**Kick-off memo: steerable twin-wheel drive unit for heavy automated guided vehicles**

Our customer runs heavy AGVs in its own plants, two shifts a day, and its own mechanics repair them. It needs a unit that bolts under the vehicle and carries, drives and steers it on two wheels. We plan 400 units a year at a works cost of no more than €5,000 each.

What it must do:
- Carry 1,500 kg and pull 2,150 N continuously, at 0.9 m/s or more.
- Steer at least 110° each way from straight ahead, at 60°/s or more, against 520 N m at full load.
- Keep both wheels loaded when the floor under one is 20 mm higher than under the other.
- Run on 48 V DC with 3,250 W rated in all. The motor controllers sit in the vehicle.
- Brake when power is lost, as ISO 3691-4 asks.

What it must fit:
- The vehicle's plate has its underside 320 mm over the floor. It is 15 mm thick, with a 210 mm bore and twelve M10 screws on a 236 mm circle. Cables pass through the bore, and nothing else may rise above the plate.
- It may sweep a circle of 550 mm as it steers, without the loom's plugs, and must clear the floor by 15 mm.
- The workshop's lift table limits it to 95 kg.

Where it works: indoors at 5 to 40 °C, on dusty concrete that is mopped.

Wheels wear out. A mechanic must be able to change one under the vehicle without losing oil, and to do routine lubrication without taking the unit off.

We have general machining, gear cutting, grinding and fabrication in house, and regular suppliers for castings, forgings, presswork, mouldings, heat treatment and coatings.

---

**What the brief amounts to**

The load is 1,500 × 9.81 = 14.7 kN, or 7.36 kN a wheel when both share it. Pull acts at the floor, far below the mounting, so it also tips the unit.

**Design decisions**

1. **One traction motor and a differential.** Two wheel motors could also steer by their speed difference. But 520 N m over a 214 mm track needs 2,430 N at each wheel, which is 292 N m on a 120 mm radius. With half the pull's 258 N m added, each side must give 421 N m. One 258 N m train and a small steering drive should cost less. The differential lets the wheels roll opposite ways when steering on the spot.

2. **240 mm wheels.** The swivel plate's underside is at 270 mm. With the axle tilted 6°, a 240 mm wheel rises to about 252 mm under the plate's edge; a 260 mm wheel would reach 272 mm and strike it.

3. **A rocking axle.** On a rigid axle, a 20 mm step puts the whole 14.7 kN on one wheel. A fore-and-aft pivot 209 mm over the floor gives ±6°, or 214 × sin 6° = 22.4 mm. The rear lug's saddle is the stop. The lugs stand 88.5 mm ahead of the steering axis and 46 mm behind it, so the rear one takes 9.7 kN. Peak pull adds 4.35 kN × 209 / 134.5 = 6.8 kN. Steering's 520 N m adds 520 / 0.1345 = 3.9 kN sideways, so √(16.4² + 3.9²) = 16.9 kN in all. On two bushes, each 10 mm long in the lug, that is 16.9 kN / (25 × 20) = 34 N/mm², which suits bronze-PTFE bushes that need no grease.

4. **Traction motor upright behind the axle.** Lying behind the bevel pinion, even with no other gears, it would reach 62.5 + 57 + 177 = 296.5 mm from the axis; the brief allows 275. Upright over the axle, it would reach 120 + 62.5 + 177 = 359.5 mm, above the vehicle's plate. Behind the tower, 146 mm from the axle, it fits.

5. **Traction ratio 36.4:1.** A 2.5 kW servo gives 7.96 N m at 3,000 rpm. At an assumed 90 % efficiency, pull needs at least 258 / (7.96 × 0.9) = 36.0:1, and speed allows at most 41.9:1. The case is 110 mm wide between the wheels. Two equal spur stages over 146 mm would need gears of 114 mm pitch diameter, so there are three: 25:39, 14:37 and 15:47. An 11:31 bevel pair follows.

6. **Straight milled bevel teeth.** Lapped spiral teeth run quieter but need special machines. The pinion turns at only 232 rpm, 0.53 m/s at its pitch circle, so the cost aim decides for straight teeth.

7. **Steering pinion on a fixed toothed ring.** The steering motor may not stand above the vehicle's plate, so it hangs from the swivel plate's nose and its pinion walks round the ring. The M10 circle sets the ring's size: 107 teeth of module 2.5 leave 7.6 mm between thread and tooth root. A 750 W servo of 2.39 N m needs 242:1 for torque and may have 300:1 for speed. A bought 50:1 planetary reducer and 107:21 give 254.8:1, so 548 N m and 70°/s.
   - At 520 N m the pinion pushes its shaft with 520 / 0.13375 / cos 20° = 4.1 kN; the reducer is rated for 5.5 kN.
   - When power fails, uneven grip could swing the wheels off course. One braked wheel that grips alone, at an assumed friction of 0.6, turns the unit with 0.6 × 7.36 kN × 107 mm = 473 N m. The servo therefore has a 2.4 N m spring brake, which holds 2.4 × 254.8 = 612 N m. It makes the motor 34 mm longer and leaves 22 mm to the floor.

8. **Slewing bearing inside that ring.** One row of 41 balls of 12 mm in four-point contact takes load and tipping in 36 mm of height. Two separate bearings would need more.

9. **Steering ends.** Roller switches act about 6° before solid stops at ±135°. There is no slip ring, so the cables twist and the stops protect them.

10. **Wheels that unbolt.** Each half shaft runs in two taper bearings behind its own seal. Eight M8 bolts hold the wheel outside the seal, and two M6 holes jack it off. With loads taken at the bearings' middles, the outer one carries 7.36 × 56.5 / 22 = 18.9 kN. The differential carries torque only.

**Making, at 400 a year**

- *Gearcase, bearing carriers, wheel cores:* sand-cast ductile iron. Patterns pay at this volume, and cores form the gear room and top well. The outer dish takes about 3.6 kg off each wheel.
- *Treads:* polyurethane cured on the core, locked by a 192 mm ridge.
- *Gears except the third, and lay shafts:* 16MnCr5, turned, hobbed or milled, case-hardened and ground. The needle bearings run directly on the shafts.
- *Third gear, rings, half shafts, pivot pins:* 42CrMo4, hardened where they roll or rub.
- *Swivel plate and bottom cover:* milled S355. *Lugs and cam:* milled C45.
- *Star cover:* laser-cut sheet.
- *Ball spacers:* moulded acetal.
- *Bought:* motors, reducer, bearings, balls, bushes, seals, switches, plugs and fasteners.

**Cables and oil**

- The steering motor's power cable and the switch leads are clipped under the plate, and a tie binds the encoder cable to them. All rise through a 42 mm grommet. The steering brake's two cores run inside the power cable and leave it just before its plug. The vehicle's loom comes down the same way to the traction motor's sockets, with slack for rocking.
- About 0.5 litre of ISO VG 220 stands 15 mm under the axle, so every gear dips.

**Order of assembly**

1. Gearcase upside down: needle bearings, rear lay shaft, front lay shaft, bevel shaft, circlip, third gear, cover.
2. Differential in from the side, then both carriers with their half shafts. Check the bevel contact through the breather hole.
3. Lugs and pivot pins, then the traction motor.
4. Swivel plate on the lugs. The front lug's screws lie under the slewing ring, so they go in first.
5. Steering drive, switches, clips, then the filled slewing ring.
6. Cables, star cover, plugs, wheels, oil and grease.

**Service**

Wheels come off outward. The filler is on the case's front, the drain underneath. The ring's grease nipple is reached between wheel and plate.

**Check against the brief**

| Target | Verdict |
|---|---|
| 1,500 kg, two shifts | Not shown yet: gear, tread, ring and bearing life have to be worked out, then tested |
| 2,150 N | To be tested: 260.8 / 0.12 = 2,173 N at the assumed 90 % efficiency, only 1 % over; if it falls short, the ratio must rise, to 41.9:1 at most |
| 0.9 m/s | Met, 1.04 m/s |
| 110° each way | Met, about 129° to the switches |
| 60°/s against 520 N m | To be tested: 70°/s and 548 N m at an assumed 90 % efficiency; too little torque would call for a smaller pinion, within 300:1 |
| 20 mm floor step | Met, 22.4 mm |
| 48 V, 3,250 W | Met for both motors, 2,500 + 750 W; their brakes also need 24 V from the vehicle, 0.8 + 0.5 = 1.3 A, and the half shafts' brakes will need more |
| Brake without power | Spring brakes in both motors; the traction brake's torque has to be worked out from the vehicle's mass, slope and stopping distance, which the buyer must give, and its holding to be tested, and missed when one wheel slips |
| Vehicle plate | Met once the ring's spigot, drawn at the bore's own 210 mm, gets its play; cover screws rise 7.5 mm, inside the bore |
| 550 mm circle | Met, 498 mm over the feedback socket with the axle rocked |
| 15 mm floor clearance | Missed once load and wear take over 1.5 mm, how soon to be tested: 16.5 mm on a level floor with new, unloaded treads; load and wear take from it, and a step that reaches under the case leaves less. The steering motor's end is 22 mm up, and so has 7 mm to lose to load and wear on a level floor. It hangs ahead of the wheels, so a 20 mm step that reaches under it before a wheel climbs leaves 22 − 20 = 2 mm, less load and wear: missed. To keep 15 mm there, the motor must be 13 mm shorter, and shorter still by load and wear. The case's underside must rise by its own loss to load, wear and steps, less 1.5 mm, and so must the drain plug and the gears just above it; or will the buyer accept less than 15 mm on loaded or worn wheels and at steps? |
| 95 kg | Estimated 77 kg without the half shafts' brakes; to be weighed with them |
| Dust, mopping, 5–40 °C | To be tested, once the limit switches' solder tabs, drawn bare, are sealed |
| Wheel change without oil loss | Met by layout |
| Lubrication in place | To be tested for reach |
| €5,000 | Not costed, which is due before release and must include the half shafts' brakes; served by one traction motor, straight bevel teeth and a bought reducer |

**Weak spots**

- At the steering motor's full peak the pinion's side force would be 8.7 kN, above the reducer's 5.5 kN rating. The drive in the vehicle is therefore set to give 690 N m at the ring at most, 1.26 times the rated torque: 690 / 0.13375 / cos 20° = 5.5 kN. That counts on 90 % efficiency: without losses it would be 767 N m and 6.1 kN, so the setting must drop to 1.13 times.
- An open differential loses pull, and braking, when one wheel slips. Each half shaft must therefore get its own spring-applied brake; torque and room have to be worked out, and it adds cost and weight. For pull, each wheel needs a friction of 1,075 / 7,360 = 0.15; if a mopped patch gives one wheel less, the differential needs a lock.
- Straight bevels will be heard.
- The 30 A steering plug relies on the same setting, which holds the current to 1.26 × 20 = 25 A, and to 23 A once it drops to 1.13 times.

**Half shafts' brakes, underside, shorter steering motor, spigot's play and sealed switch tabs still to be drawn**

The model that follows still brakes through the differential and has the low underside, the low steering motor, a spigot without play, bare solder tabs and the 1.26 setting. The last three must be put right before release. The half shafts' brakes hold up its release, and so do the underside and the motor's end until they are raised or the buyer accepts them.

design.py (build123d, millimetres) builds the pieces and their assembly, and ends with product, the parts list, where each made piece names the folder of its shop programs. Its other words: bodies: what moves as one, the first standing still; joins: how the copies of a body hold; joints: a tree, each at 0 in the pose drawn; flexible: thin and springy; stops: copies that meet at the end of a range; couples: gears, screws, belts and cables; followers: pushed along until they touch; cables: drawn only; order: each copy with the way it comes from, and how far; show: about six seconds of the product at work; stands: false if it is held, hung or bolted down; mounted: what a wall, door or bench holds; slack: loose by nature, but captive; part_of: the larger machine; in_place: wound, tied or threaded where it sits; carries: the load of its use; yearly: how many are made in a year; spec: the ratings, loads, sizes and flows of such a product; drives: what moves each axis. Part 1 of 4:

FILE: design.py
"""Twin-wheel steering drive unit for heavy AGVs. x runs along the axle, -y is the front, z is up."""

import math

from build123d import *


# ---- Axes and main heights, over the floor
WHEEL_D, WHEEL_W, TRACK = 240, 70, 214
AXLE_Z = WHEEL_D / 2
SPLIT_Z = 41  # joint of gearcase and bottom cover
PIVOT_Z, ROCK = 209, 6  # rocking pivot, and its swing each way
PLATE_Z = 270  # underside of the swivel plate
MOUNT_Z = 320  # face that bolts to the vehicle
STEER = 135  # steering each way, to the hard stops; the limit switches open 6 degrees before them
WHEEL_TURN = -11

# ---- Fits and threads
LEAD = 0.5  # lead-in chamfer
EDGE_BREAK = 0.3  # the programs take this off the cut edges of rings, plate, gearcase and cover that a hand meets
SLIP, WIDE_SLIP = 0.04, 0.1  # play of pins and small pilots, and of large or plated spigots, taken off the shaft
RUN = 0.06  # play of journals, taken off the shaft
PRESS = 0.035  # interference of gears on their ground seats
SHRUNK = 0.025  # interference of the two pinions that are warmed on to bought shafts; it lies in their bores
K5, M5, N7 = 0.01, 0.025, 0.02  # interference of bearing rings on light and on heavy shafts, and of the axle's and the needles' cups; other outer rings slide in H7
PITCH = {2: 0.4, 4: 0.7, 5: 0.8, 6: 1, 8: 1.25, 10: 1.5, 12: 1.5, 22: 1, 24: 1.5, 30: 1.5}  # fine from M12 on
CLEAR = {5: 5.5, 6: 6.6, 8: 9}
SPOT = {5: 9.5, 6: 10.5, 8: 14}  # counterbores
DOWEL, DOWEL_L, DOWEL_DEPTH = 6, 20, 11
DOWEL_SLOT = (7, DOWEL + SLIP / 2)  # length and width: the second dowel of the cover and of each lug slides in a slot that points at the first
THRUST_T = 1  # thrust washers

# ---- Gearing: teeth of pinion and wheel
PRESSURE_ANGLE = 20
RING_MODULE, PINION_TEETH, RING_TEETH, RING_BACKLASH = 2.5, 21, 107, 0.1
PINION_Y = -RING_MODULE * (PINION_TEETH + RING_TEETH) / 2
SPUR_BACKLASH = 0.08  # off each gear
FIRST_MODULE, MOTOR_TEETH, FIRST_TEETH = 1.5, 25, 39  # the first of three spur stages
SECOND_MODULE, UPPER_TEETH, SECOND_TEETH = 1.5, 14, 37
THIRD_MODULE, LOWER_TEETH, THIRD_TEETH = 2, 15, 47
SHIFT = 0.3  # on each stage's pinion, and off its wheel
UPPER_X = -10  # the rear lay shaft stands beside the line of the others
LOWER_Y = THIRD_MODULE * (LOWER_TEETH + THIRD_TEETH) / 2  # front lay shaft
UPPER_Y = LOWER_Y + math.sqrt((SECOND_MODULE * (UPPER_TEETH + SECOND_TEETH) / 2) ** 2 - UPPER_X**2)
MOTOR_Y = UPPER_Y + math.sqrt((FIRST_MODULE * (MOTOR_TEETH + FIRST_TEETH) / 2) ** 2 - UPPER_X**2)
LOWER_AT, UPPER_AT = (0, LOWER_Y), (UPPER_X, UPPER_Y)
# Bevel gears: module, teeth, the mate's teeth, profile shift, face width
BEVEL_PINION = (4, 11, 31, 0.35, 21)
CROWN = (4, 31, 11, -0.35, 21)
SPIDER = (3.5, 10, 14, 0.2, 10)  # differential
SIDE_GEAR = (3.5, 14, 10, -0.2, 10)
BEVEL_ADDENDUM, BEVEL_DEDENDUM, BEVEL_BACKLASH = 0.9, 1.25, 0.14
SPLINE_RIBS, SPLINE_W, SPLINE_ROOT, SPLINE_PLAY = 6, 5, 1.6, 0.12  # straight-sided, ISO 14
AXLE_SPLINE, BEVEL_SPLINE = (18, 22), (21, 25)  # minor and major diameter
SPLINE_GRIP = 0.02  # interference of the bevel shaft's ribs in the third gear, on their tops and flanks

# ---- Bought bearings: bore, outside, width
NEEDLE_BORE, NEEDLE_OD, NEEDLE_L, NEEDLE_NEEDLE, NEEDLE_N, NEEDLE_WALL = 15, 21, 12, 2, 20, 1.0
HK1512, NJ202, B6911 = (NEEDLE_BORE, NEEDLE_OD, NEEDLE_L), (15, 35, 11), (55, 80, 13)
# Taper bearings go on with: cone width, cup width, roller diameter, rollers, cup angle, roller lean, apex, apex to roller
T32005 = (25, 47, 15, 15, 11.5, 5.2, 19, 16, 14, -65.2, 74.4)
T32006 = (30, 55, 17, 17, 13, 5.9, 19, 16, 14.1, -76.8, 87.4)
T32008 = (40, 68, 19, 19, 14.5, 6.6, 22, 13.9, 12.4, -114, 126)
T32907 = (35, 55, 14, 14, 11.5, 4.6, 26, 11, 10, -121.4, 130)
SEAL = (50, 72, 8)
CIRCLIP_T, CIRCLIP_GROOVE, CIRCLIP_SLOT = 2, 58, 2.15  # DIN 472, for a 55 mm bore
BUSH, BUSH_FLANGE, BUSH_WALL = (25, 28, 11.5), 35, 1.5
BUSH_LEAD = 1.7  # the seat's chamfer clears the bend under the flange of a wrapped bush, ISO 3547
LOCKNUT = (30, 45, 9)
GEAR_KEY, MOTOR_KEY, STEERING_KEY = (5, 8, 3, 2.3), (6, 40, 3.5, 2.8), (6, 28, 3.5, 2.8)  # DIN 6885: width, length, depth in shaft and in hub
PLUG, PLUG_L, PLUG_COLLAR, PLUG_RING = 12, 12, (17, 3), (12, 15.5, 1.5)
VENT, VENT_COLLAR, VENT_RING = 24, (29, 4), (24, 29, 2)

# ---- Swivel plate, from its underside
NOSE_T, DISC_T, DISC_D, NOSE_R = 10, 14, 222, 45
PLATE_SPIGOT_H, CABLE_HOLE, CABLE_EDGE = 2, 56, 1
KEY_HOLE = 7  # for the key of the front pin's set screw
WING_ANGLE, WING_END, WING_FILLET = 42, 16, 8  # each switch's bearing from the front; the wing's end beyond it
WING_R = -PINION_Y * math.cos(math.radians(WING_ANGLE)) + NOSE_R
SWITCH_R, SWITCH_T, SWITCH_PITCH, SWITCH_ROOM = 142.3, 6.4, 9.5, 12
LEDGE_T = NOSE_T - SWITCH_T
LEAD_HOLE, LEAD_HOLE_AT = 6, (156.5, 5)
LEAD_GROMMET, LEAD_SPOT, LEAD_WEB = (4, 9, 1.5), 10, 1.5  # the lead's grommet, and its seat
CLIP_T, CLIP_W, CLIP_HOLE, CLIP_THREAD = 1.2, 10, 4.4, 9
SMALL_CLIP, LARGE_CLIP = (5, 10.5, CLIP_T, CLIP_W, CLIP_HOLE), (10, 13, CLIP_T, CLIP_W, CLIP_HOLE)  # P-clips: bore, its distance from the screw, band and hole
CLIPS = [(SMALL_CLIP, 78, -44, 38), (SMALL_CLIP, -82, 5, -90), (LARGE_CLIP, -57, -52, 180)]  # under the plate: x, y, bearing of the screw
HARNESS_CLIP, HARNESS_CLIP_AT = (22, 19, 1.4, 12, 5.3), (-70, 50, 180)  # takes the vehicle's leads to the traction motor
NIPPLE_R, NIPPLE_ANGLE, GREASE_WAY, GREASE_O_RING, GREASE_SINK = 82, 168.75, 3, (6, 1.5), 1.2  # under the plate, between two ring screws
RECESS_R, RECESS_CORNER = 133, 3.5  # where the cam runs in
REDUCER_PILOT, REDUCER_PCD, REDUCER_SHOULDER = 60, 70, 4  # output face of an 80 mm planetary reducer, with a 20 mm shaft
LUG_SCREW_X, LUG_DOWEL_X = 16, 30

# ---- Slewing ring
RING_H, RING_BORE, RING_CHAMFER = 33, 192, 1.5
RING_D = RING_MODULE * (RING_TEETH + 2)
RING_Z = MOUNT_Z - RING_H
SPIGOT_D, SPIGOT_BORE, SPIGOT_H = 210, 198, 4
MOUNT_PCD, MOUNT_HOLES, MOUNT_DEPTH = 236, 12, 18
INNER_D, INNER_BORE, INNER_H = 190, 132, 33.5
INNER_Z = PLATE_Z + DISC_T
INNER_PCD, INNER_SPOT, INNER_SINK = 160, 16, 9
INNER_ANGLES = [22.5 * k for k in range(16) if k % 8]  # two places are free, and the filler plug takes one
BALL_D, BALLS, BALL_CIRCLE, BALL_Z = 12, 41, 191, 300
CLOSING_ANGLE = 7.35  # the last ball closes the row at the filler hole, without spacers
BALL_PITCH = (360 - 2 * CLOSING_ANGLE) / (BALLS - 2)
RACE_R, RACE_OFFSET = 6.25, 0.16  # gothic arch, for contact at 45 degrees
SPACER_D, SPACER_L, SPACER_CUP = 10.4, 6.4, 6.1
FILLER_D, FILLER_PIN, FILLER_PIN_R, FILLER_THREAD = 13, (4, 30), 82, 7
SEAL_SEAT = INNER_Z + INNER_H - RING_Z  # floor of the upper seal's rebate
CAM_IN, CAM_TIP, CAM_OUT, CAM_H, CAM_HALF, CAM_CREST = 115, 121, 128.7, 12.5, 19, 11
CAM_SCREW_R, CAM_SCREW_ANGLE, CAM_SINK = 122, 6.5, 5.5
CAM_DOWEL_L, CAM_DOWEL_DEPTH = 16, 8.5  # shut in between cam and ring, it takes the blow of the hard stop
STOP_ANGLE = 180 - CAM_HALF - STEER  # end of the recess, from the front
STAR_T, STAR_TIPS, STAR_PCD, STAR_TIP_R, STAR_VALLEY_R, STAR_GAP, STAR_HOLE = 2, 6, 144, 11, 37, 3, 52
STAR_Z = INNER_Z + INNER_H + STAR_GAP
GROMMET_D, GROMMET_BORE, GROMMET_LIP = 67, 42, 4.5
PINION_Z, PINION_HUB_D, PINION_HUB_H, PINION_H, PINION_SHAFT = PLATE_Z + REDUCER_SHOULDER, 44, 13, 36, 20
PINION_RECESS_D, PINION_RECESS_H = 32, 3.5
END_WASHER_D, END_WASHER_T, END_WASHER_SINK = 26, 4.5, 13.5

# ---- Gearcase, from its joint with the cover
CASE_W, CASE_FRONT, CASE_REAR, TOWER_REAR, TOWER_H = 110, -73, 203, 72, 205
DECK_H, FLANGE_T, FLANGE_R = 47, 16, 14
DRAFT, CAST_STOCK, CAST_FILLET = 1, 2.5, 4
PAD_X = 56.5  # the carriers' seats stand out from the cast sides
LIFT_HOLE, LIFT_POINTS = 9, [(-28, 168), (1, 168)]  # y and height; the case is lifted by them, and clamped to be bored
MOTOR_FRAME, MOTOR_PCD, MOTOR_PILOT, MOTOR_PILOT_H = 130, 145, 110, 4
MOTOR_SHAFT, MOTOR_SHOULDER, MOTOR_END = 22, -5, -57  # the catalogue shaft of a 130 mm servo, from its flange
AXLE_H, PIVOT_H = AXLE_Z - SPLIT_Z, PIVOT_Z - SPLIT_Z
CHAMBER_D, SIDE_BORE, SIDE_BORE_L, CROWN_ROOM_L = 104, 126, 12.5, 46
ROOM_W, ROOM_Y, ROOM_H, ROOM_R = 82, (64, 188), 26, 12  # cored room of the spur gears
WELL_W, WELL_Y, WELL_H, WELL_R = 86, (-43, 16), 154, 8  # cored well in the top
THIRD_H, SECOND_H, FIRST_H, MOTOR_PINION_H = -9.5, 6.5, 19.5, 18  # undersides of the gears
THIRD_W, SECOND_W, FIRST_W, MOTOR_PINION_W, GEAR_SEAT = 15, 12, 9, 12, 17
END_FLOAT, CUP_SINK, NEEDLE_SEAT = 0.3, 0.2, NEEDLE_OD - N7  # of the lay shafts; how far their needle cups are pressed in under the face, and into what bore
TOP_ROOM_H, TOP_SEAT_H = FIRST_H + FIRST_W + THRUST_T + END_FLOAT, 43
GEAR_POCKETS = [(LOWER_AT, 59, FIRST_H), (LOWER_AT, 25, TOP_ROOM_H), (UPPER_AT, 63, TOP_ROOM_H)]  # place, diameter, height
MOTOR_HOLE, PAN_D, PAN_H, PAN_DEPTH = 48, 99, 7, 10.5  # the third gear's pan, in the case and in the cover
# The bevel shaft's tapers stand back to back on a circlip, in a boss that hangs into the third gear
BOSS_D, BOSS_H, BEVEL_BORE_H = 64, 15, 36
BEVEL_TOE, BEVEL_BACK = 42, 62.5  # the pinion's faces, from the axle
SHIM, CAGE_SHIM = (30.1, 37, 0.5), (72, 79.8, 0.5)  # picked at assembly, for the pinion's depth, its bearings' preload and the crown's backlash
CUP_H = AXLE_H - BEVEL_BACK - SHIM[2] - T32006[2]  # backs of the two cups
LOW_CUP_H = CUP_H - CIRCLIP_T
COVER_SCREWS = [(side * 48, y) for side in (-1, 1) for y in (-64, -33, 33, 66, 110, 154, 195)]
COVER_DOWELS = [(0, -64), (0, 196)]
CARRIER_SCREWS = [(a * u, b * v) for u, v in ((44, 58), (58, 44)) for a in (-1, 1) for b in (-1, 1)]
SET_SCREW_Y = (-58, 24)
# About 0.5 litre of ISO VG 220 gear oil stands up to the filler, 15 mm under the axle: every gear and bearing dips in it
FILL_AT, VENT_AT = (24, 69), (-23, -14)  # x and height; x and y, over the crown's teeth, which are checked through it
DRAIN_AT, DRAIN_SPOT, DRAIN_SINK, VENT_SPOT, VENT_SINK = (29, 146), 20, 0.5, 30, 1.5
GALLERY_X, GALLERY_Y, GALLERY_W, GALLERY_H = 23, (33, MOTOR_Y), 12, 40  # lets air out of the spur gears' room, and oil in
BLEED_D, BLEED_ANGLE, BLEED_L = 5, 31, 24  # does so for the front lay shaft's top seat
BLEED_SPOT = 12  # a drill's point of 118 degrees in that seat's floor, whose flank lies square to the bleed hole
MOTOR_O_RING, SQUEEZED = (MOTOR_PILOT, 2.5), 2  # round the motor's pilot
COVER_T, COVER_SINK, COVER_CORNER, COVER_DOWEL_L = 14, 6.5, 1.5, 24
SKID_W, SKID_H, SKID_Y, RAMP_Y = 84, 24.5, (-42, 84), (-68, 125)  # under the sump and the bearings, with a ramp at each end
SUMP_D, SUMP_DEPTH, LOWER_POCKET, SHAFT_POCKET = 78, 21.5, 40, (30, 11)  # the last takes the end of the motor's shaft
BEARING_RELIEF = (26, 0.8)  # keeps a seat's floor off the inner ring
LOWER_FOOT_H, UPPER_FOOT_H = -PAN_DEPTH - NJ202[2], -CUP_SINK - HK1512[2]  # undersides of the lay shafts' lower bearings

# ---- Rocking pivot
PIN_D = BUSH[0]
LUG_H = PLATE_Z - PIVOT_Z
THRUST_PLAY, FRONT_PLAY = 0.15, 0.5  # each side of a lug; the rear one takes the pull
FRONT_LUG_W, FRONT_LUG_T, FRONT_LUG_CHAMFER = 74, 27, 3
FRONT_LUG_Y = CASE_FRONT - FRONT_PLAY - BUSH_WALL - FRONT_LUG_T / 2  # its middle
PIN_HEAD_Y = FRONT_LUG_Y - FRONT_LUG_T / 2 - BUSH_WALL - FRONT_PLAY
PIN_HEAD_D, PIN_HEAD_T, PIN_BOSS_D, PIN_BOSS_H, FRONT_PIN_L = 58, 4, 28, 6, 59
PIN_GROOVE_D, PIN_GROOVE_W = 23, 8.2  # for the set screws
SADDLE_W, SADDLE_Y, SADDLE_H = 110, (34, 67), 40  # its underside over the pivot
TONGUE_W, TONGUE_T, TONGUE_FILLET = 48, 24, 6.5
REAR_LUG_Y = SADDLE_Y[0] + TONGUE_T / 2
SLOT_W, SLOT_H, SLOT_R = 78, 143, 10.5  # takes the rear lug
SLOT_Y = [REAR_LUG_Y + side * (TONGUE_T / 2 + BUSH_WALL + THRUST_PLAY) for side in (-1, 1)]
REAR_PIN_Y, PIN_THREAD = (WELL_Y[1] + 1, TOWER_REAR - 1), 12
STOP_H = round(PIVOT_H + (SADDLE_H - CASE_W / 2 * math.sin(math.radians(ROCK))) / math.cos(math.radians(ROCK)), 1)

# ---- Differential and axle, outward from the middle
CAGE_D, CAGE_JOINT, CAGE_END, CAGE_ROOM_D, CAGE_FLOOR = 82, 22, 29, 55, 24
CAGE_BODY_D, CAGE_PILOT_END = 81.6, -10
TRUNNION_X, TRUNNION_SHOULDER, TRUNNION_BORE, TRUNNION_FLOOR = 30, 61, 47, 32
SPIDER_SEAT, SPIDER_ROOM_W, SPIDER_ROOM_R = 29, 44, 6.5
CAGE_SCREW_R, CAGE_SCREW_ANGLES, CAGE_SINK = 34, (60, 90, 120, 240, 270, 300), 8
WINDOW_D, WINDOW_Z, WINDOW_ANGLES = 14, 11, (35, 145, 215, 325)  # let the oil into the cage
CROWN_D, CROWN_BACK, CROWN_TROUGH, CROWN_RELIEF = 124, 33, 96, 54.5  # the rim is backed behind its teeth, round the carrier's nose; the grinding wheel runs out in the relief
CAGE_DOWEL, CAGE_DOWEL_R, CAGE_DOWEL_END = (5, 40), 35, 12
CROSS_PIN_D, CROSS_PIN_L, OIL_FLAT, OIL_FLAT_L = 14, 80, 1, 56  # the flats feed the spiders' bores
HUB_D, HUB_END = 30, 30
SIDE_WASHER_D, SPIDER_WASHER_D = 42, 26
SHAFT_END, SPLINE_END, THREAD_X = 15.6, 30.2, 33
INNER_CONE_X, OUTER_CUP_X = 42, 63
INNER_CUP_X, OUTER_CONE_X = INNER_CONE_X + T32006[2], OUTER_CUP_X + T32008[2]
HUB_FLANGE_D, HUB_FLANGE_X, WEB_X, WEB_T = 94, 92, 102, 8
CARRIER_NOSE_D, CARRIER_D, CARRIER_END, CARRIER_RIB = 92, 88, 91, 50
CARRIER_FLANGE_D, CARRIER_FLATS, CARRIER_FLANGE_T, CARRIER_SINK = 166, 138, 13, 8.5
CARRIER_SPIGOT_X, O_RING, O_GROOVE_X, O_GROOVE_W = 45, (122, 2.5), 48, 3.4
O_LEAD, O_LEAD_ANGLE = 2, 30  # leads the carrier's O-ring into the gearcase

# ---- Wheel
CORE_D, DISH_D, DISH_FILLET = 170, 146, 8
TREAD_TAPER, TREAD_SHOULDER = 4, 3  # how far each side leans in, and its edge's radius
RIDGE_D, RIDGE_TOP, RIDGE_FOOT, RIDGE_R = 192, 38, 52, 3  # round the core: locks the tread against side scrub, and keeps it thin enough to cure through
WHEEL_BOSS_D, WHEEL_BOSS_X, WHEEL_BOSS_FILLET, WHEEL_DIMPLE = 47, 130, 4, 4
WHEEL_PILOT, WHEEL_PILOT_L, WHEEL_PILOT_DEPTH = 36, 6, 18
WHEEL_PCD, WHEEL_BOLTS = 77, 8
WASHER, SPRING_WASHER = (8.4, 16, 1.6), (8.1, 14.8, 2)

# ---- Steering reducer, from the motor's face, and steering motor
REDUCER_H, REDUCER_D, REDUCER_CAP_H, REDUCER_FRAME, REDUCER_FLANGE_T = 96, 83, 18, 86, 11
REDUCER_Z = PLATE_Z - REDUCER_H
SERVO_FRAME, SERVO_PCD, SERVO_PILOT, SERVO_SHAFT, SERVO_FLANGE_T, SERVO_L, SERVO_CAP_L = 80, 90, 70, 19, 12.5, 152, 53
# Planetary stages: module, sun, planet, ring, the sun's shift, underside, width, pin
FAST_STAGE = (0.6, 12, 48, 108, 0.3, 38, 8, 8)
SLOW_STAGE = (0.9, 18, 27, 72, 0, 50.5, 12, 10)
PLANETS = 3

# ---- Traction motor, from its flange
MOTOR_FLANGE_T, MOTOR_SEAMS, MOTOR_L, MOTOR_LID_D = 15, (109, 120, 169), 176, 116
POWER_SOCKET_AT, FEEDBACK_SOCKET_AT, SOCKET_PAD = (15, 147), (-22, 147), (72, 38, 3)

UP = (Align.CENTER, Align.CENTER, Align.MIN)
DOWN = (Align.CENTER, Align.CENTER, Align.MAX)


# ======== Sketches and features that several pieces share
def polar(radius, angle):
    return radius * math.cos(math.radians(angle)), radius * math.sin(math.radians(angle))


def circle_of(diameter, count, start=0):
    return [polar(diameter / 2, start + 360 * k / count) for k in range(count)]


def section(corners):
    """Half section for a revolve about z. A corner is (diameter, z); a third number chamfers it, or rounds it if negative."""
    with BuildSketch() as sketch:
        Polygon(*[(d / 2, z) for d, z, *_ in corners], align=None)
        for d, z, *edge in corners:
            if edge:
                corner = sketch.vertices().sort_by_distance((d / 2, z, 0))[0]
                chamfer(corner, edge[0]) if edge[0] > 0 else fillet(corner, -edge[0])
    return Plane.XZ * sketch.sketch


def groove(root, start, width):
    return section([(root, start), (2 * root, start), (2 * root, start + width), (root, start + width)])


def solid(corners):
    """The section of a turned piece without a bore."""
    return section([(0, corners[0][1]), *corners, (0, corners[-1][1])])


def drill(diameter, depth):
    Cylinder(diameter / 2, depth, align=DOWN, mode=Mode.SUBTRACT)


def seat(diameter, depth, lead=LEAD, angle=45):
    """A fitting bore with its lead-in."""
    drill(diameter, depth)
    Cone(diameter / 2, diameter / 2 + lead * math.tan(math.radians(angle)), lead, align=DOWN, mode=Mode.SUBTRACT)


def tap(size, depth):
    """A blind thread, drilled two and a half pitches deeper."""
    drill(size, depth)
    drill(size - PITCH[size], depth + 2.5 * PITCH[size])


def counterbore(size, sink, depth, spot=None):
    drill(spot or SPOT[size], sink)
    drill(CLEAR[size], depth)


def dowel_slots(points, bearing):
    with BuildSketch() as slots:
        with Locations(*points):
            SlotOverall(*DOWEL_SLOT, rotation=bearing)
    return slots.sketch


def shaft_keyway(key, diameter, z):
    with BuildSketch(Plane.YZ.offset(diameter / 2 - key[2])) as slot:
        with Locations((0, z)):
            SlotOverall(key[1], key[0], rotation=90)
    return slot.sketch


def hub_keyway(key, diameter):
    with BuildSketch() as slot:
        Rectangle(diameter / 2 + key[3], key[0], align=(Align.MIN, Align.CENTER))
    return slot.sketch


def spline(minor, major, play=0.0):
    with BuildSketch() as ribs:
        with PolarLocations(0, SPLINE_RIBS // 2):
            Rectangle(2 * major, SPLINE_W + play)
        Circle((major + play) / 2, mode=Mode.INTERSECT)
        Circle((minor + play) / 2)
        fillet([v for v in ribs.vertices() if math.hypot(v.X, v.Y) < minor / 2 + 0.5], SPLINE_ROOT)
    return ribs.sketch


def spline_gaps(minor, major, z, oversize=0.0):
    with BuildSketch(Plane.XY.offset(z)) as gaps:
        Circle(major / 2 + 1)
        add(spline(minor, major + 1, oversize), mode=Mode.SUBTRACT)
    return gaps.sketch


def tip_diameter(module, count, shift=0.0):
    return module * (count + 2 + 2 * shift)


def teeth(module, count, shift=0.0, backlash=SPUR_BACKLASH, top=1.0, root=1.25):
    """Involute outline with a tooth on +x."""
    angle, r = math.radians(PRESSURE_ANGLE), module * count / 2
    base, tip, foot = r * math.cos(angle), r + module * (top + shift), r - module * (root - shift)

    def half(radius):
        roll = math.acos(min(base / radius, 1))
        thick = module * (math.pi / 2 + 2 * shift * math.tan(angle)) - backlash
        return math.degrees(thick / (2 * r) + math.tan(angle) - angle - math.tan(roll) + roll)

    pitch, start = 360 / count, foot + (0.25 + 3.5 / count) * module
    radii = [start + (tip - start) * (k / 5) ** 1.4 for k in range(6)]
    blend = pitch / 2 - math.degrees(0.17 * module / r)  # the hob's tip leaves this much of the root flat
    tooth = [Edge.make_spline([Vector(polar(q, side * half(q))) for q in radii]) for side in (-1, 1)]
    tooth.append(Edge.make_three_point_arc(polar(tip, -half(tip)), (tip, 0), polar(tip, half(tip))))
    tooth.append(Edge.make_three_point_arc(polar(foot, blend), polar(foot, pitch / 2), polar(foot, pitch - blend)))
    for side in (-1, 1):
        tooth.append(Edge.make_tangent_arc(polar(foot, side * blend), polar(1, side * (blend - 90)), polar(start, side * half(start))))
    return Face(Wire([edge.rotate(Axis.Z, pitch * k) for k in range(count) for edge in tooth]))


def tooth_gaps(module, count, z, shift=0.0, backlash=SPUR_BACKLASH):
    """What the hob takes from a blank."""
    with BuildSketch(Plane.XY.offset(z)) as gaps:
        Circle(tip_diameter(module, count, shift) / 2 + module)
        add(teeth(module, count, shift, backlash, top=1.05), mode=Mode.SUBTRACT)
    return gaps.sketch


def bevel_cone(gear):
    """Pitch cone's angle, and its length from the apex."""
    module, count, mate = gear[:3]
    return math.atan2(count, mate), module * math.hypot(count, mate) / 2


def bevel_rim(gear):
    """Corners of the toothed rim, apex at z = 0: under the root and at the tip of the toe, then tip and under the root of the heel."""
    module, _, _, shift, face = gear
    cone, length = bevel_cone(gear)
    tip, under, toe = module * (BEVEL_ADDENDUM + shift), module * (shift - BEVEL_DEDENDUM - 0.2), 1 - face / length
    return [(round(2 * f * (length * math.sin(cone) + up * math.cos(cone)), 2), round(f * (length * math.cos(cone) - up * math.sin(cone)), 2))
            for f, up in ((toe, under), (toe, tip), (1, tip), (1, under))]


def on_cone(a, b, d=None, z=None):
    """The corner between two others that has this diameter, or this z."""
    share = (d - a[0]) / (b[0] - a[0]) if z is None else (z - a[1]) / (b[1] - a[1])
    return round(a[0] + share * (b[0] - a[0]), 2), round(a[1] + share * (b[1] - a[1]), 2)


def bevel_flank(gear):
    """One flank of the gap on +x, a spherical involute, as (across, up) at the heel; it starts where the round root ends."""
    module, count, _, shift, _ = gear
    cone, length = bevel_cone(gear)
    angle = math.radians(PRESSURE_ANGLE)
    base = math.asin(math.sin(cone) * math.cos(angle))
    half = (math.pi / 2 - 2 * shift * math.tan(angle) + BEVEL_BACKLASH / module) / count

    def unwound(slope):
        slope = max(slope, base)
        return math.acos(min(math.cos(slope) / math.cos(base), 1)) / math.sin(base) - math.acos(min(math.tan(base) / math.tan(slope), 1))

    def point(up):
        slope = cone + math.atan(up / length)
        turn = half + unwound(slope) - unwound(cone)
        x, y, z = math.sin(slope) * math.cos(turn), math.sin(slope) * math.sin(turn), math.cos(slope)
        reach = length / (x * math.sin(cone) + z * math.cos(cone))
        return reach * y, reach * (x * math.cos(cone) - z * math.sin(cone))

    floor, top = module * (shift - BEVEL_DEDENDUM), module * (shift + BEVEL_ADDENDUM + 0.05)
    low, high = floor, top
    for _ in range(30):  # the root's circle touches both flanks and the floor
        start = (low + high) / 2
        (a, b), (c, d) = point(start), point(start + 0.001)
        lean = math.atan2(c - a, d - b)
        low, high = (start, high) if b + a * math.tan(lean) - a / math.cos(lean) < floor else (low, start)
    return floor, [point(start + (top - start) * (k / 8) ** 1.3) for k in range(9)]


def bevel_gap(gear):
    """The solid that one tooth gap takes out, from before the toe to behind the heel."""
    cone, length = bevel_cone(gear)
    floor, flank = bevel_flank(gear)
    sections = []
    for f in (0.97 - gear[4] / length, 1.02):
        right, left = ([(side * f * a, f * b) for a, b in flank] for side in (1, -1))
        way = Vector(math.sin(cone), 0, math.cos(cone))
        with BuildSketch(Plane(way * f * length, x_dir=(0, -1, 0), z_dir=way)) as gap:
            with BuildLine():
                Spline(*right)
                Spline(*left)
                ThreePointArc(left[0], (0, f * floor), right[0])
                Polyline(right[-1], (0, right[-1][1] + gear[0]), left[-1])
            make_face()
        sections.append(gap.sketch.face().outer_wire())
    return Solid.make_loft(sections, ruled=True)


def race(z):
    """The balls' groove: two arcs a side, which meet in a point."""
    with BuildSketch(Plane.XZ) as groove:
        with Locations((BALL_CIRCLE / 2 + RACE_OFFSET, z + RACE_OFFSET)):
            Circle(RACE_R)
        for a, b in ((1, -1), (-1, 1), (-1, -1)):
            with Locations((BALL_CIRCLE / 2 + a * RACE_OFFSET, z + b * RACE_OFFSET)):
                Circle(RACE_R, mode=Mode.INTERSECT)
    return groove.sketch


# ======== Steering: slewing ring, plate and pinion
OUTER_RING_OUT = [(RING_D, 0, RING_CHAMFER), (RING_D, RING_H, RING_CHAMFER), (SPIGOT_D, RING_H), (SPIGOT_D, RING_H + SPIGOT_H, 0.8)]
OUTER_RING_IN = [(RING_BORE, 0, LEAD), (RING_BORE, SEAL_SEAT, LEAD), (SPIGOT_BORE, SEAL_SEAT), (SPIGOT_BORE, RING_H + SPIGOT_H, 0.8)]
MOUNT_POINTS = circle_of(MOUNT_PCD, MOUNT_HOLES, 15)
CAM_POINTS = [polar(CAM_SCREW_R, 90 + side * CAM_SCREW_ANGLE) for side in (-1, 1)]


def make_outer_ring():
    with BuildPart() as ring:
        revolve(section(OUTER_RING_OUT + OUTER_RING_IN[::-1]), Axis.Z)
        revolve(race(BALL_Z - RING_Z), Axis.Z, mode=Mode.SUBTRACT)
        with Locations((0, 0, RING_H)):
            with Locations(*MOUNT_POINTS):
                drill(10, MOUNT_DEPTH)
                drill(10 - PITCH[10], RING_H)
            with Locations(*CAM_POINTS):
                counterbore(5, CAM_SINK, RING_H)
        with Locations(Plane((0, CAM_SCREW_R, 0), z_dir=(0, 0, -1))):
            drill(DOWEL, CAM_DOWEL_DEPTH)
        extrude(tooth_gaps(RING_MODULE, RING_TEETH, 0, backlash=RING_BACKLASH), RING_H, dir=(0, 0, 1), mode=Mode.SUBTRACT)
    return ring.part


INNER_RING_OUT = [(INNER_D, 0, LEAD), (INNER_D, INNER_H, LEAD)]
INNER_RING_IN = [(INNER_BORE, 0, 0.8), (INNER_BORE, INNER_H, 0.8)]
INNER_POINTS = [polar(INNER_PCD / 2, angle) for angle in INNER_ANGLES]
STAR_POINTS = circle_of(STAR_PCD, STAR_TIPS)
STAR_THREAD, NIPPLE_AT, GREASE_RISE = 6, polar(NIPPLE_R, NIPPLE_ANGLE), BALL_Z - INNER_Z + GREASE_WAY


def make_inner_ring():
    with BuildPart() as ring:
        revolve(section(INNER_RING_OUT + INNER_RING_IN[::-1]), Axis.Z)
        revolve(race(BALL_Z - INNER_Z), Axis.Z, mode=Mode.SUBTRACT)
        with Locations((0, 0, INNER_H)):
            with Locations(*INNER_POINTS):
                counterbore(8, INNER_SINK, INNER_H, INNER_SPOT)
            with Locations(*STAR_POINTS):
                tap(5, STAR_THREAD)
            with Locations((FILLER_PIN_R, 0)):
                drill(FILLER_PIN[0], INNER_H)
        with Locations(Plane((INNER_D / 2, 0, BALL_Z - INNER_Z), z_dir=(1, 0, 0))):
            drill(FILLER_D, INNER_D / 2)  # the balls go in here
        with Locations(Plane((*NIPPLE_AT, 0), z_dir=(0, 0, -1))):
            drill(GREASE_WAY + 1, GREASE_RISE)  # grease comes up from the plate and out to the race
        with Locations(Plane((*polar(INNER_D / 2, NIPPLE_ANGLE), BALL_Z - INNER_Z), z_dir=(*polar(1, NIPPLE_ANGLE), 0))):
            drill(GREASE_WAY, INNER_D / 2 - NIPPLE_R)
    return ring.part


FILLER_L = 27  # from the ring's bore to just inside its rim
FILLER_OUT = [(FILLER_D - SLIP, 0, LEAD), (FILLER_D - SLIP, FILLER_L)]
FILLER_R = INNER_BORE / 2


def make_filler_plug():
    with BuildPart() as plug:
        revolve(section([(0, 0), *FILLER_OUT, (0, FILLER_L)]), Axis.Z)
        with Locations(Location((0, 0, -FILLER_R), (0, 90, 0))):
            Torus(BALL_CIRCLE / 2, SPACER_CUP, mode=Mode.SUBTRACT)  # its share of the race, a little relieved
        with Locations(Plane((FILLER_D / 2, 0, FILLER_PIN_R - FILLER_R), z_dir=(1, 0, 0))):
            drill(FILLER_PIN[0], FILLER_D)
        with Locations(Plane((0, 0, 0), z_dir=(0, 0, -1))):
            tap(5, FILLER_THREAD)  # to draw it out by
    return plug.part


SPACER_DRAFT, SPACER_HOLE = 0.06, 3
BALL_GAP = BALL_CIRCLE * math.sin(math.radians(BALL_PITCH / 2))  # centre to centre


def make_ball_spacer():
    with BuildPart() as spacer:
        end = SPACER_D - 2 * SPACER_DRAFT
        revolve(section([(SPACER_HOLE, -SPACER_L / 2), (end, -SPACER_L / 2), (SPACER_D, 0), (end, SPACER_L / 2), (SPACER_HOLE, SPACER_L / 2)]), Axis.Z)
        with Locations((0, 0, -BALL_GAP / 2 - 0.05), (0, 0, BALL_GAP / 2 + 0.05)):
            Sphere(SPACER_CUP, mode=Mode.SUBTRACT)
    return spacer.part


def cam_outline():
    with BuildSketch() as outline:
        with BuildLine():
            ThreePointArc(polar(CAM_IN, 90 - CAM_HALF), (0, CAM_IN), polar(CAM_IN, 90 + CAM_HALF))
            ThreePointArc(polar(CAM_OUT, 90 - CAM_CREST), (0, CAM_OUT), polar(CAM_OUT, 90 + CAM_CREST))
            for side in (-1, 1):
                Polyline(polar(CAM_IN, 90 + side * CAM_HALF), polar(CAM_TIP, 90 + side * CAM_HALF), polar(CAM_OUT, 90 + side * CAM_CREST))
        make_face()
    return Pos(0, -CAM_SCREW_R) * outline.sketch


CAM_HOLES = [(x, y - CAM_SCREW_R) for x, y in CAM_POINTS]


def make_limit_cam():
    with BuildPart() as cam:
        extrude(cam_outline(), CAM_H, dir=(0, 0, -1))
        with Locations(*CAM_HOLES):
            drill(5, CAM_H)
        drill(DOWEL, CAM_DOWEL_DEPTH)
    return cam.part


def star_outline():
    half, tip = 180 / STAR_TIPS, Vector(STAR_PCD / 2, 0)
    along, aside = polar(STAR_PCD / 2, half)
    valley = Vector(polar(along + math.sqrt((STAR_TIP_R + STAR_VALLEY_R) ** 2 - aside**2), half))
    blend = tip + (valley - tip).normalized() * STAR_TIP_R
    radius, angle = blend.length, math.degrees(math.atan2(blend.Y, blend.X))
    with BuildSketch() as outline:
        with BuildLine():
            for k in range(STAR_TIPS):
                at = 2 * half * k
                ThreePointArc(polar(radius, at - angle), polar(STAR_PCD / 2 + STAR_TIP_R, at), polar(radius, at + angle))
                ThreePointArc(polar(radius, at + angle), polar(valley.length - STAR_VALLEY_R, at + half), polar(radius, at + 2 * half - angle))
        make_face()
    return outline.sketch


def make_star_cover():
    with BuildPart() as star:
        extrude(star_outline(), STAR_T, dir=(0, 0, 1))
        with Locations((0, 0, STAR_T)):
            drill(STAR_HOLE, STAR_T)
            with Locations(*STAR_POINTS):
                drill(CLEAR[5], STAR_T)
    return star.part


def on_wing(side, out, back):
    """A point of the left (1) or right (-1) wing: out along the switch's bearing, and back across it."""
    (a, b), (c, d) = polar(out, WING_ANGLE - 90), polar(back, WING_ANGLE)
    return side * (a + c), b + d


def plate_outline():
    flank = on_wing(1, NOSE_R, 0)
    with BuildSketch() as outline:
        with BuildLine():
            ThreePointArc((-flank[0], PINION_Y + flank[1]), (0, PINION_Y - NOSE_R), (flank[0], PINION_Y + flank[1]))
            for side in (-1, 1):
                Polyline((side * flank[0], PINION_Y + flank[1]), on_wing(side, WING_R, WING_END), on_wing(side, DISC_D / 4, WING_END), (0, 0))
        make_face()
        Circle(DISC_D / 2)
        for side in (-1, 1):
            fillet(outline.vertices().sort_by_distance((*on_wing(side, DISC_D / 2, WING_END), 0))[0], WING_FILLET)
    return outline.sketch


def switch_recess(side):
    """Seat of a limit switch, and the way of the cam up to its hard stop."""
    stop = [polar(r, STOP_ANGLE - 90) for r in (DISC_D / 2, RECESS_R)]
    with BuildSketch() as recess:
        Polygon((0, 0), *[(side * x, y) for x, y in stop[1:]], on_wing(side, RECESS_R, -SWITCH_ROOM), on_wing(side, WING_R + 10, -SWITCH_ROOM),
                on_wing(side, WING_R + 10, 2 * WING_END), on_wing(side, DISC_D / 4, 2 * WING_END), align=None)
        Circle(DISC_D / 2, mode=Mode.SUBTRACT)
        for x, y in stop:
            fillet(recess.vertices().sort_by_distance((side * x, y, 0))[0], RECESS_CORNER)
    return recess.sketch


REDUCER_POINTS = [(x, y + PINION_Y) for x, y in circle_of(REDUCER_PCD, 4, 45)]
LUG_SCREWS = [(side * LUG_SCREW_X, y) for y in (FRONT_LUG_Y, REAR_LUG_Y) for side in (-1, 1)]
LUG_DOWELS = [(side * LUG_DOWEL_X, y) for y in (FRONT_LUG_Y, REAR_LUG_Y) for side in (-1, 1)]
LUG_HOLES, LUG_SLOTS = LUG_DOWELS[::2], LUG_DOWELS[1::2]
SWITCH_POINTS = [on_wing(side, SWITCH_R, way * SWITCH_PITCH / 2) for side in (1, -1) for way in (-1, 1)]
LEAD_POINTS = [on_wing(side, *LEAD_HOLE_AT) for side in (1, -1)]
*CLIP_POINTS, HARNESS_POINT = [(x + polar(size[1], turn)[0], y + polar(size[1], turn)[1]) for size, x, y, turn in (*CLIPS, (HARNESS_CLIP, *HARNESS_CLIP_AT))]
GREASE_SPOT = GREASE_O_RING[0] + 2 * GREASE_O_RING[1]
PLATE_H, PLATE_SPIGOT_D, LUG_SINK = DISC_T + PLATE_SPIGOT_H, INNER_BORE - WIDE_SLIP, 8.5


def make_swivel_plate():
    with BuildPart() as plate:
        extrude(plate_outline(), DISC_T, dir=(0, 0, 1))
        revolve(groove(DISC_D, NOSE_T, DISC_T), Axis.Z, mode=Mode.SUBTRACT)  # the nose is thinner than the disc
        revolve(solid([(PLATE_SPIGOT_D, DISC_T), (PLATE_SPIGOT_D, PLATE_H, LEAD)]), Axis.Z)
        for side in (-1, 1):
            extrude(Pos(0, 0, LEDGE_T) * switch_recess(side), SWITCH_T, dir=(0, 0, 1), mode=Mode.SUBTRACT)
        mouth = CABLE_HOLE + 2 * CABLE_EDGE
        revolve(solid([(mouth, 0), (CABLE_HOLE, CABLE_EDGE), (CABLE_HOLE, PLATE_H - CABLE_EDGE), (mouth, PLATE_H)]), Axis.Z, mode=Mode.SUBTRACT)
        with Locations((0, 0, PLATE_H)):
            with Locations((0, SET_SCREW_Y[0])):
                drill(KEY_HOLE, PLATE_H)
            with Locations(*INNER_POINTS):
                drill(8, PLATE_H)
            with Locations(*LUG_SCREWS):
                counterbore(8, PLATE_SPIGOT_H + LUG_SINK, PLATE_H)
            with Locations(*LUG_HOLES):
                drill(DOWEL, PLATE_H)
            with Locations(*REDUCER_POINTS):
                drill(CLEAR[6], PLATE_H)
            with Locations(*SWITCH_POINTS):
                drill(2, PLATE_H)
            with Locations(*LEAD_POINTS):
                drill(LEAD_SPOT, PLATE_H - LEAD_WEB)
                drill(LEAD_HOLE, PLATE_H)
        extrude(dowel_slots(LUG_SLOTS, 0), PLATE_H, mode=Mode.SUBTRACT)
        with Locations(*[Plane((x, y, 0), z_dir=(0, 0, -1)) for x, y in CLIP_POINTS]):
            tap(4, CLIP_THREAD)
        with Locations(Plane((*HARNESS_POINT, 0), z_dir=(0, 0, -1))):
            tap(5, CLIP_THREAD)
        with Locations((*NIPPLE_AT, DISC_T)):
            drill(GREASE_SPOT, GREASE_SINK)
            drill(6, DISC_T)
        with Locations(Plane((0, PINION_Y, 0), z_dir=(0, 0, -1))):
            seat(REDUCER_PILOT, NOSE_T)
    return plate.part


PINION_D = tip_diameter(RING_MODULE, PINION_TEETH)
PINION_FLOOR, PINION_BORE = PINION_H - PINION_RECESS_H, PINION_SHAFT - SHRUNK  # the fit carries the peak torque, and the key backs it
PINION_OUT = [(PINION_HUB_D, 0, 1), (PINION_HUB_D, PINION_HUB_H), (PINION_D, PINION_HUB_H, 1), (PINION_D, PINION_H, 1)]
PINION_IN = [(PINION_BORE, 0, LEAD), (PINION_BORE, PINION_FLOOR), (PINION_RECESS_D, PINION_FLOOR), (PINION_RECESS_D, PINION_H, LEAD)]


def make_steering_pinion():
    with BuildPart() as pinion:
        revolve(section(PINION_OUT + PINION_IN[::-1]), Axis.Z)
        extrude(hub_keyway(STEERING_KEY, PINION_SHAFT), PINION_H, mode=Mode.SUBTRACT)
        extrude(tooth_gaps(RING_MODULE, PINION_TEETH, PINION_HUB_H, backlash=RING_BACKLASH), PINION_H, dir=(0, 0, 1), mode=Mode.SUBTRACT)
    return pinion.part


END_WASHER_OUT = [(END_WASHER_D, 0, LEAD), (END_WASHER_D, END_WASHER_T, LEAD)]
END_WASHER_IN = [(CLEAR[6], 0), (CLEAR[6], END_WASHER_T - (END_WASHER_SINK - CLEAR[6]) / 2), (END_WASHER_SINK, END_WASHER_T)]


def make_end_washer():
    with BuildPart() as washer:
        revolve(section(END_WASHER_OUT + END_WASHER_IN[::-1]), Axis.Z)
    return washer.part


# ======== Rocking pivot. The lugs lie flat: z along the pivot, +y toward the plate
LUG_THREAD = 16


def lug_outline(width):
    with BuildSketch() as outline:
        Circle(width / 2)
        Rectangle(width, LUG_H, align=(Align.CENTER, Align.MIN))
    return outline.sketch


def lug_holes(thickness):
    for way in (1, -1):
        with Locations(Plane((0, 0, way * thickness / 2), z_dir=(0, 0, way))):
            seat(BUSH[1], thickness, BUSH_LEAD)
    with Locations(Plane((0, LUG_H, 0), x_dir=(1, 0, 0), z_dir=(0, 1, 0))):
        with GridLocations(2 * LUG_SCREW_X, 1, 2, 1):
            tap(8, LUG_THREAD)
        with GridLocations(2 * LUG_DOWEL_X, 1, 2, 1):
            drill(DOWEL, DOWEL_DEPTH)


def make_front_lug():
    with BuildPart() as lug:
        extrude(lug_outline(FRONT_LUG_W), FRONT_LUG_T / 2, both=True)
        chamfer(lug.faces().sort_by(Axis.Z)[-1].edges().sort_by(Axis.Y)[:-1], FRONT_LUG_CHAMFER)
        lug_holes(FRONT_LUG_T)
    return lug.part


SADDLE_T = SADDLE_Y[1] - SADDLE_Y[0]


def saddle_outline():
    with BuildSketch() as outline:
        add(lug_outline(TONGUE_W))
        with Locations((0, SADDLE_H)):
            Rectangle(SADDLE_W, LUG_H - SADDLE_H, align=(Align.CENTER, Align.MIN))
        fillet([v for v in outline.vertices() if abs(v.Y - SADDLE_H) < 0.1 and abs(v.X) < SADDLE_W / 2 - 1], TONGUE_FILLET)
    return outline.sketch


def make_rear_lug():
    with BuildPart() as lug:
        extrude(saddle_outline(), TONGUE_T / 2, both=True)
        with Locations((0, SADDLE_H, TONGUE_T / 2)):
            Box(SADDLE_W, LUG_H - SADDLE_H, SADDLE_T, align=(Align.CENTER, Align.MIN, Align.MAX))
        lug_holes(TONGUE_T)
    return lug.part


PIN_SHANK = PIN_D - SLIP
FRONT_PIN_OUT = [(PIN_BOSS_D, -PIN_HEAD_T - PIN_BOSS_H, -2), (PIN_BOSS_D, -PIN_HEAD_T, -2), (PIN_HEAD_D, -PIN_HEAD_T, 1), (PIN_HEAD_D, 0, LEAD), (PIN_SHANK, 0), (PIN_SHANK, FRONT_PIN_L, 1)]
FRONT_GROOVE = SET_SCREW_Y[0] - PIN_HEAD_Y
REAR_PIN_L = REAR_PIN_Y[1] - REAR_PIN_Y[0]
REAR_PIN_OUT = [(PIN_SHANK, 0, 1), (PIN_SHANK, REAR_PIN_L, 1)]
REAR_GROOVE = SET_SCREW_Y[1] - REAR_PIN_Y[0]


def make_front_pin():
    with BuildPart() as pin:
        revolve(solid(FRONT_PIN_OUT), Axis.Z)
        revolve(groove(PIN_GROOVE_D, FRONT_GROOVE - PIN_GROOVE_W / 2, PIN_GROOVE_W), Axis.Z, mode=Mode.SUBTRACT)
    return pin.part


def make_rear_pin():
    with BuildPart() as pin:
        revolve(solid(REAR_PIN_OUT), Axis.Z)
        revolve(groove(PIN_GROOVE_D, REAR_GROOVE - PIN_GROOVE_W / 2, PIN_GROOVE_W), Axis.Z, mode=Mode.SUBTRACT)
        with Locations(Plane((0, 0, 0), z_dir=(0, 0, -1))):
            tap(8, PIN_THREAD)  # to draw it forward into the well
    return pin.part


# ======== Gearcase and cover
MOTOR_POINTS = [(x, y + MOTOR_Y) for x, y in circle_of(MOTOR_PCD, 4, 45)]
COVER_THREAD, CARRIER_THREAD, MOTOR_THREAD, PLUG_THREAD = 14.5, 17.5, 12, 14
PILOT_BORE, PILOT_DEPTH = MOTOR_PILOT + RUN, MOTOR_PILOT_H + 0.5  # the motor is bought, so this play lies in the bore
REBATE_D = MOTOR_PILOT + 2.6 * MOTOR_O_RING[1]
FILL_DEPTH, VENT_DEPTH = 26, 20
BLEED_WAY = (0, -math.sin(math.radians(BLEED_ANGLE)), math.cos(math.radians(BLEED_ANGLE)))
BLEED_SINK = BLEED_SPOT / 2 * math.tan(math.radians(BLEED_ANGLE))
BLEED_AT = (0, LOWER_Y - BLEED_SPOT / 4, TOP_SEAT_H + BLEED_SINK / 2)  # halfway up the cone's flank
SEAT_FRONT = MOTOR_Y - MOTOR_FRAME / 2 - 3  # where the milling of the motor's seat ends


def cored(width, ends, radius):
    with BuildSketch() as outline:
        with Locations((0, sum(ends) / 2)):
            RectangleRounded(width, ends[1] - ends[0], radius)
    return outline.sketch


def lean(height):
    return height * math.tan(math.radians(DRAFT))


def drafted(outline, half):
    """A sketch on the parting plane, drawn out to both sides."""
    with BuildPart() as body:
        for side in (-1, 1):
            extrude(outline, half, dir=(side, 0, 0), taper=DRAFT)
    return body.part


def side_pad():
    with BuildSketch(Plane.YZ) as pad:
        with Locations((0, AXLE_H)):
            Circle(CARRIER_FLANGE_D / 2)
            Rectangle(CARRIER_FLATS, CARRIER_FLATS, mode=Mode.INTERSECT)
    return pad.sketch

def case_casting():
    """The outside as it is cast, parted at x = 0, with stock on the faces that are milled."""
    cast, stock, half = lean(CASE_W / 2), CAST_STOCK + lean(CASE_W / 2), MOTOR_FRAME / 2
    with BuildPart() as casting:
        with BuildSketch(Plane.YZ, mode=Mode.PRIVATE) as profile:
            Polygon((CASE_FRONT - stock, -stock), (CASE_REAR + cast, -stock), (CASE_REAR + cast, DECK_H - 1), (TOWER_REAR + cast, DECK_H - 1), (TOWER_REAR + cast, TOWER_H + stock),
                    (CASE_FRONT - stock, TOWER_H + stock), align=None)
            fillet(profile.vertices().sort_by_distance((TOWER_REAR, DECK_H, 0))[0], CAST_FILLET)
        add(drafted(profile.sketch, CASE_W / 2))
        with BuildPart() as flange:
            with BuildSketch(Plane((0, MOTOR_Y, 0))) as plan:
                Polygon((-half, -half), (0, -half - cast), (half, -half), (half, half), (0, half + cast), (-half, half), align=None)
                fillet([v for v in plan.vertices() if abs(v.X) > 1], FLANGE_R)
            extrude(amount=TOWER_H)
            with BuildSketch(Plane.YZ, mode=Mode.PRIVATE) as slab:
                with Locations((MOTOR_Y, DECK_H - (FLANGE_T - CAST_STOCK) / 2)):
                    Rectangle(2 * MOTOR_FRAME, FLANGE_T + CAST_STOCK + 2 * cast)
            add(drafted(slab.sketch, half), mode=Mode.INTERSECT)
        for side in (-1, 1):
            extrude(Pos(side * CASE_W / 2, 0, 0) * side_pad(), PAD_X + CAST_STOCK - CASE_W / 2, dir=(side, 0, 0), taper=5)
        with BuildPart() as boss:
            Cylinder(BOSS_D / 2 + CAST_STOCK, 2 * BOSS_H, align=DOWN)
            with BuildSketch(Plane.YZ, mode=Mode.PRIVATE) as depth:
                Rectangle(2 * BOSS_D, 2 * (BOSS_H + stock))
            add(drafted(depth.sketch, CASE_W / 2), mode=Mode.INTERSECT)
    return casting.part


def cored_room(outline, mouth, floor):
    """What a core leaves, from a milled face to its floor."""
    way = 1 if floor > mouth else -1
    with BuildPart() as room:
        extrude(Pos(0, 0, mouth - 2 * way * CAST_STOCK) * outline, abs(floor - mouth) + 2 * CAST_STOCK, dir=(0, 0, way), taper=1.5 * DRAFT)
        fillet(room.faces().sort_by(Axis.Z)[-1 if way > 0 else 0].edges(), CAST_FILLET)
    return room.part


def gear_room():
    return cored_room(cored(ROOM_W, ROOM_Y, ROOM_R), 0, ROOM_H)


def top_well():
    return cored_room(cored(WELL_W, WELL_Y, WELL_R), TOWER_H, WELL_H)


def gallery():
    with BuildSketch() as slot:
        with Locations((GALLERY_X, sum(GALLERY_Y) / 2)):
            SlotCenterToCenter(GALLERY_Y[1] - GALLERY_Y[0], GALLERY_W, rotation=90)
    return slot.sketch


def make_gearcase():
    with BuildPart() as case:
        add(case_casting())
        add([gear_room(), top_well()], mode=Mode.SUBTRACT)
        # milled flat: front, joint, top, the rocking stop, the motor's seat and both pads
        with BuildSketch(Plane.YZ):
            Polygon((CASE_FRONT, 0), (2 * CASE_REAR, 0), (2 * CASE_REAR, DECK_H), (SEAT_FRONT, DECK_H), (SEAT_FRONT, STOP_H), (SLOT_Y[0], STOP_H), (SLOT_Y[0], TOWER_H), (CASE_FRONT, TOWER_H), align=None)
        extrude(amount=MOTOR_FRAME, both=True, mode=Mode.INTERSECT)
        for side in (-1, 1):
            extrude(Pos(side * PAD_X, 0, 0) * side_pad(), CAST_STOCK, dir=(side, 0, 0), mode=Mode.SUBTRACT)
        revolve(section([(BOSS_D, -BOSS_H), (PAN_D, -BOSS_H), (PAN_D, PAN_H), (BOSS_D, PAN_H)]), Axis.Z, mode=Mode.SUBTRACT)
        Cylinder(BOSS_D / 2, BOSS_H, align=DOWN)
        with Locations(Plane.YZ.offset(CASE_W / 2)):
            with Locations(*LIFT_POINTS):
                drill(LIFT_HOLE, CASE_W)
        # the differential's chamber, and the carriers' seats
        for side, depth in ((-1, CROWN_ROOM_L), (1, SIDE_BORE_L)):
            with Locations(Plane((side * PAD_X, 0, AXLE_H), x_dir=(0, 1, 0), z_dir=(side, 0, 0))):
                drill(CHAMBER_D, CASE_W)
                seat(SIDE_BORE, depth, O_LEAD, O_LEAD_ANGLE)
                with Locations(*CARRIER_SCREWS):
                    tap(8, CARRIER_THREAD)
        # from below: gear pockets, bearing seats, air ways, the cover's screws and dowels
        for place, diameter, height in GEAR_POCKETS:
            with Locations((*place, height)):
                drill(diameter, height)
        with Locations(Plane((0, 0, -BOSS_H), z_dir=(0, 0, -1))):
            seat(T32006[1], BOSS_H + BEVEL_BORE_H)
        with Locations((0, 0, LOW_CUP_H + CIRCLIP_SLOT)):
            drill(CIRCLIP_GROOVE, CIRCLIP_SLOT)
        with Locations(*[Plane((x, y, TOP_ROOM_H), z_dir=(0, 0, -1)) for x, y in (LOWER_AT, UPPER_AT)]):
            seat(NEEDLE_SEAT, TOP_SEAT_H - TOP_ROOM_H)
        extrude(gallery(), GALLERY_H, mode=Mode.SUBTRACT)
        with Locations((*LOWER_AT, TOP_SEAT_H)):
            Cone(BLEED_SPOT / 2, 0, BLEED_SINK, align=UP, mode=Mode.SUBTRACT)
        with Locations(Plane(BLEED_AT, z_dir=BLEED_WAY)):
            Cylinder(BLEED_D / 2, BLEED_L, align=UP, mode=Mode.SUBTRACT)
            drill(BLEED_D, BLEED_SINK)
        with Locations(Plane((0, 0, 0), x_dir=(-1, 0, 0), z_dir=(0, 0, -1))):
            with Locations(*COVER_SCREWS):
                tap(6, COVER_THREAD)
            with Locations(*COVER_DOWELS):
                drill(DOWEL, DOWEL_DEPTH)
        # seat for a 130 mm servo flange: pilot 110, four M8 on 145
        with Locations((0, 0, DECK_H)):
            with Locations((0, MOTOR_Y)):
                drill(PILOT_BORE, PILOT_DEPTH)
                drill(REBATE_D, SQUEEZED)
                drill(MOTOR_HOLE, DECK_H)
            with Locations(*MOTOR_POINTS):
                tap(8, MOTOR_THREAD)
        # pivot: the rear lug's slot, both pin bores and their set screws
        extrude(Pos(0, 0, SLOT_H) * cored(SLOT_W, SLOT_Y, SLOT_R), TOWER_H, mode=Mode.SUBTRACT)
        with Locations(Plane((0, CASE_FRONT, PIVOT_H), z_dir=(0, -1, 0))):
            seat(PIN_D, WELL_Y[0] - CASE_FRONT + 4)
        with Locations(Plane((0, TOWER_REAR + lean(CASE_W / 2), PIVOT_H), z_dir=(0, 1, 0))):
            seat(PIN_D, TOWER_REAR - WELL_Y[1] + 5)
        with Locations(*[(0, y, TOWER_H) for y in SET_SCREW_Y]):
            drill(8, TOWER_H - PIVOT_H)
        # oil filler, at the level that the oil stands, and vent
        with Locations(Plane((FILL_AT[0], CASE_FRONT, FILL_AT[1]), z_dir=(0, -1, 0))):
            drill(PLUG, PLUG_THREAD)
            drill(PLUG - PITCH[PLUG], FILL_DEPTH)
        with Locations((*VENT_AT, WELL_H + 1)):
            drill(VENT_SPOT, VENT_SINK + 1)
            drill(VENT, VENT_DEPTH + 1)
    return case.part


def cover_outline():
    return cored(CASE_W, (CASE_FRONT, CASE_REAR), COVER_CORNER)


COVER_SEATS = [(LOWER_AT, NJ202[1], PAN_DEPTH, -LOWER_FOOT_H), (UPPER_AT, NEEDLE_SEAT, 0, -UPPER_FOOT_H)]  # place, bore, mouth, floor
COVER_POCKETS = [((0, 0), PAN_D, PAN_DEPTH), ((0, 0), SUMP_D, SUMP_DEPTH), (LOWER_AT, LOWER_POCKET, PAN_DEPTH), ((0, MOTOR_Y), *SHAFT_POCKET)]  # place, diameter, depth


def make_bottom_cover():
    with BuildPart() as cover:
        extrude(cover_outline(), COVER_T, dir=(0, 0, -1))
        with BuildSketch(Plane.YZ):
            Polygon((RAMP_Y[0], -COVER_T), (SKID_Y[0], -SKID_H), (SKID_Y[1], -SKID_H), (RAMP_Y[1], -COVER_T), align=None)
        extrude(amount=SKID_W / 2, both=True)
        for place, diameter, depth in COVER_POCKETS:
            with Locations(place):
                drill(diameter, depth)
        for place, bore, mouth, floor in COVER_SEATS:
            with Locations((*place, -mouth)):
                seat(bore, floor - mouth)
        with Locations((*LOWER_AT, LOWER_FOOT_H)):
            drill(*BEARING_RELIEF)
        with Locations(COVER_DOWELS[0]):
            drill(DOWEL, SKID_H)
        extrude(dowel_slots(COVER_DOWELS[1:], 90), -COVER_T, mode=Mode.SUBTRACT)
        with Locations(Plane((*DRAIN_AT, -COVER_T), z_dir=(0, 0, -1))):
            drill(DRAIN_SPOT, DRAIN_SINK)
            drill(PLUG, COVER_T)
        with Locations(Plane((0, 0, -COVER_T), x_dir=(-1, 0, 0), z_dir=(0, 0, -1))):
            with Locations(*COVER_SCREWS):
                counterbore(6, COVER_SINK, COVER_T)
    return cover.part


# ======== Spur train. The lay shafts and the third gear count their heights from the gearcase's joint
def disc_out(diameter, width):
    return [(diameter, 0, LEAD), (diameter, width, LEAD)]
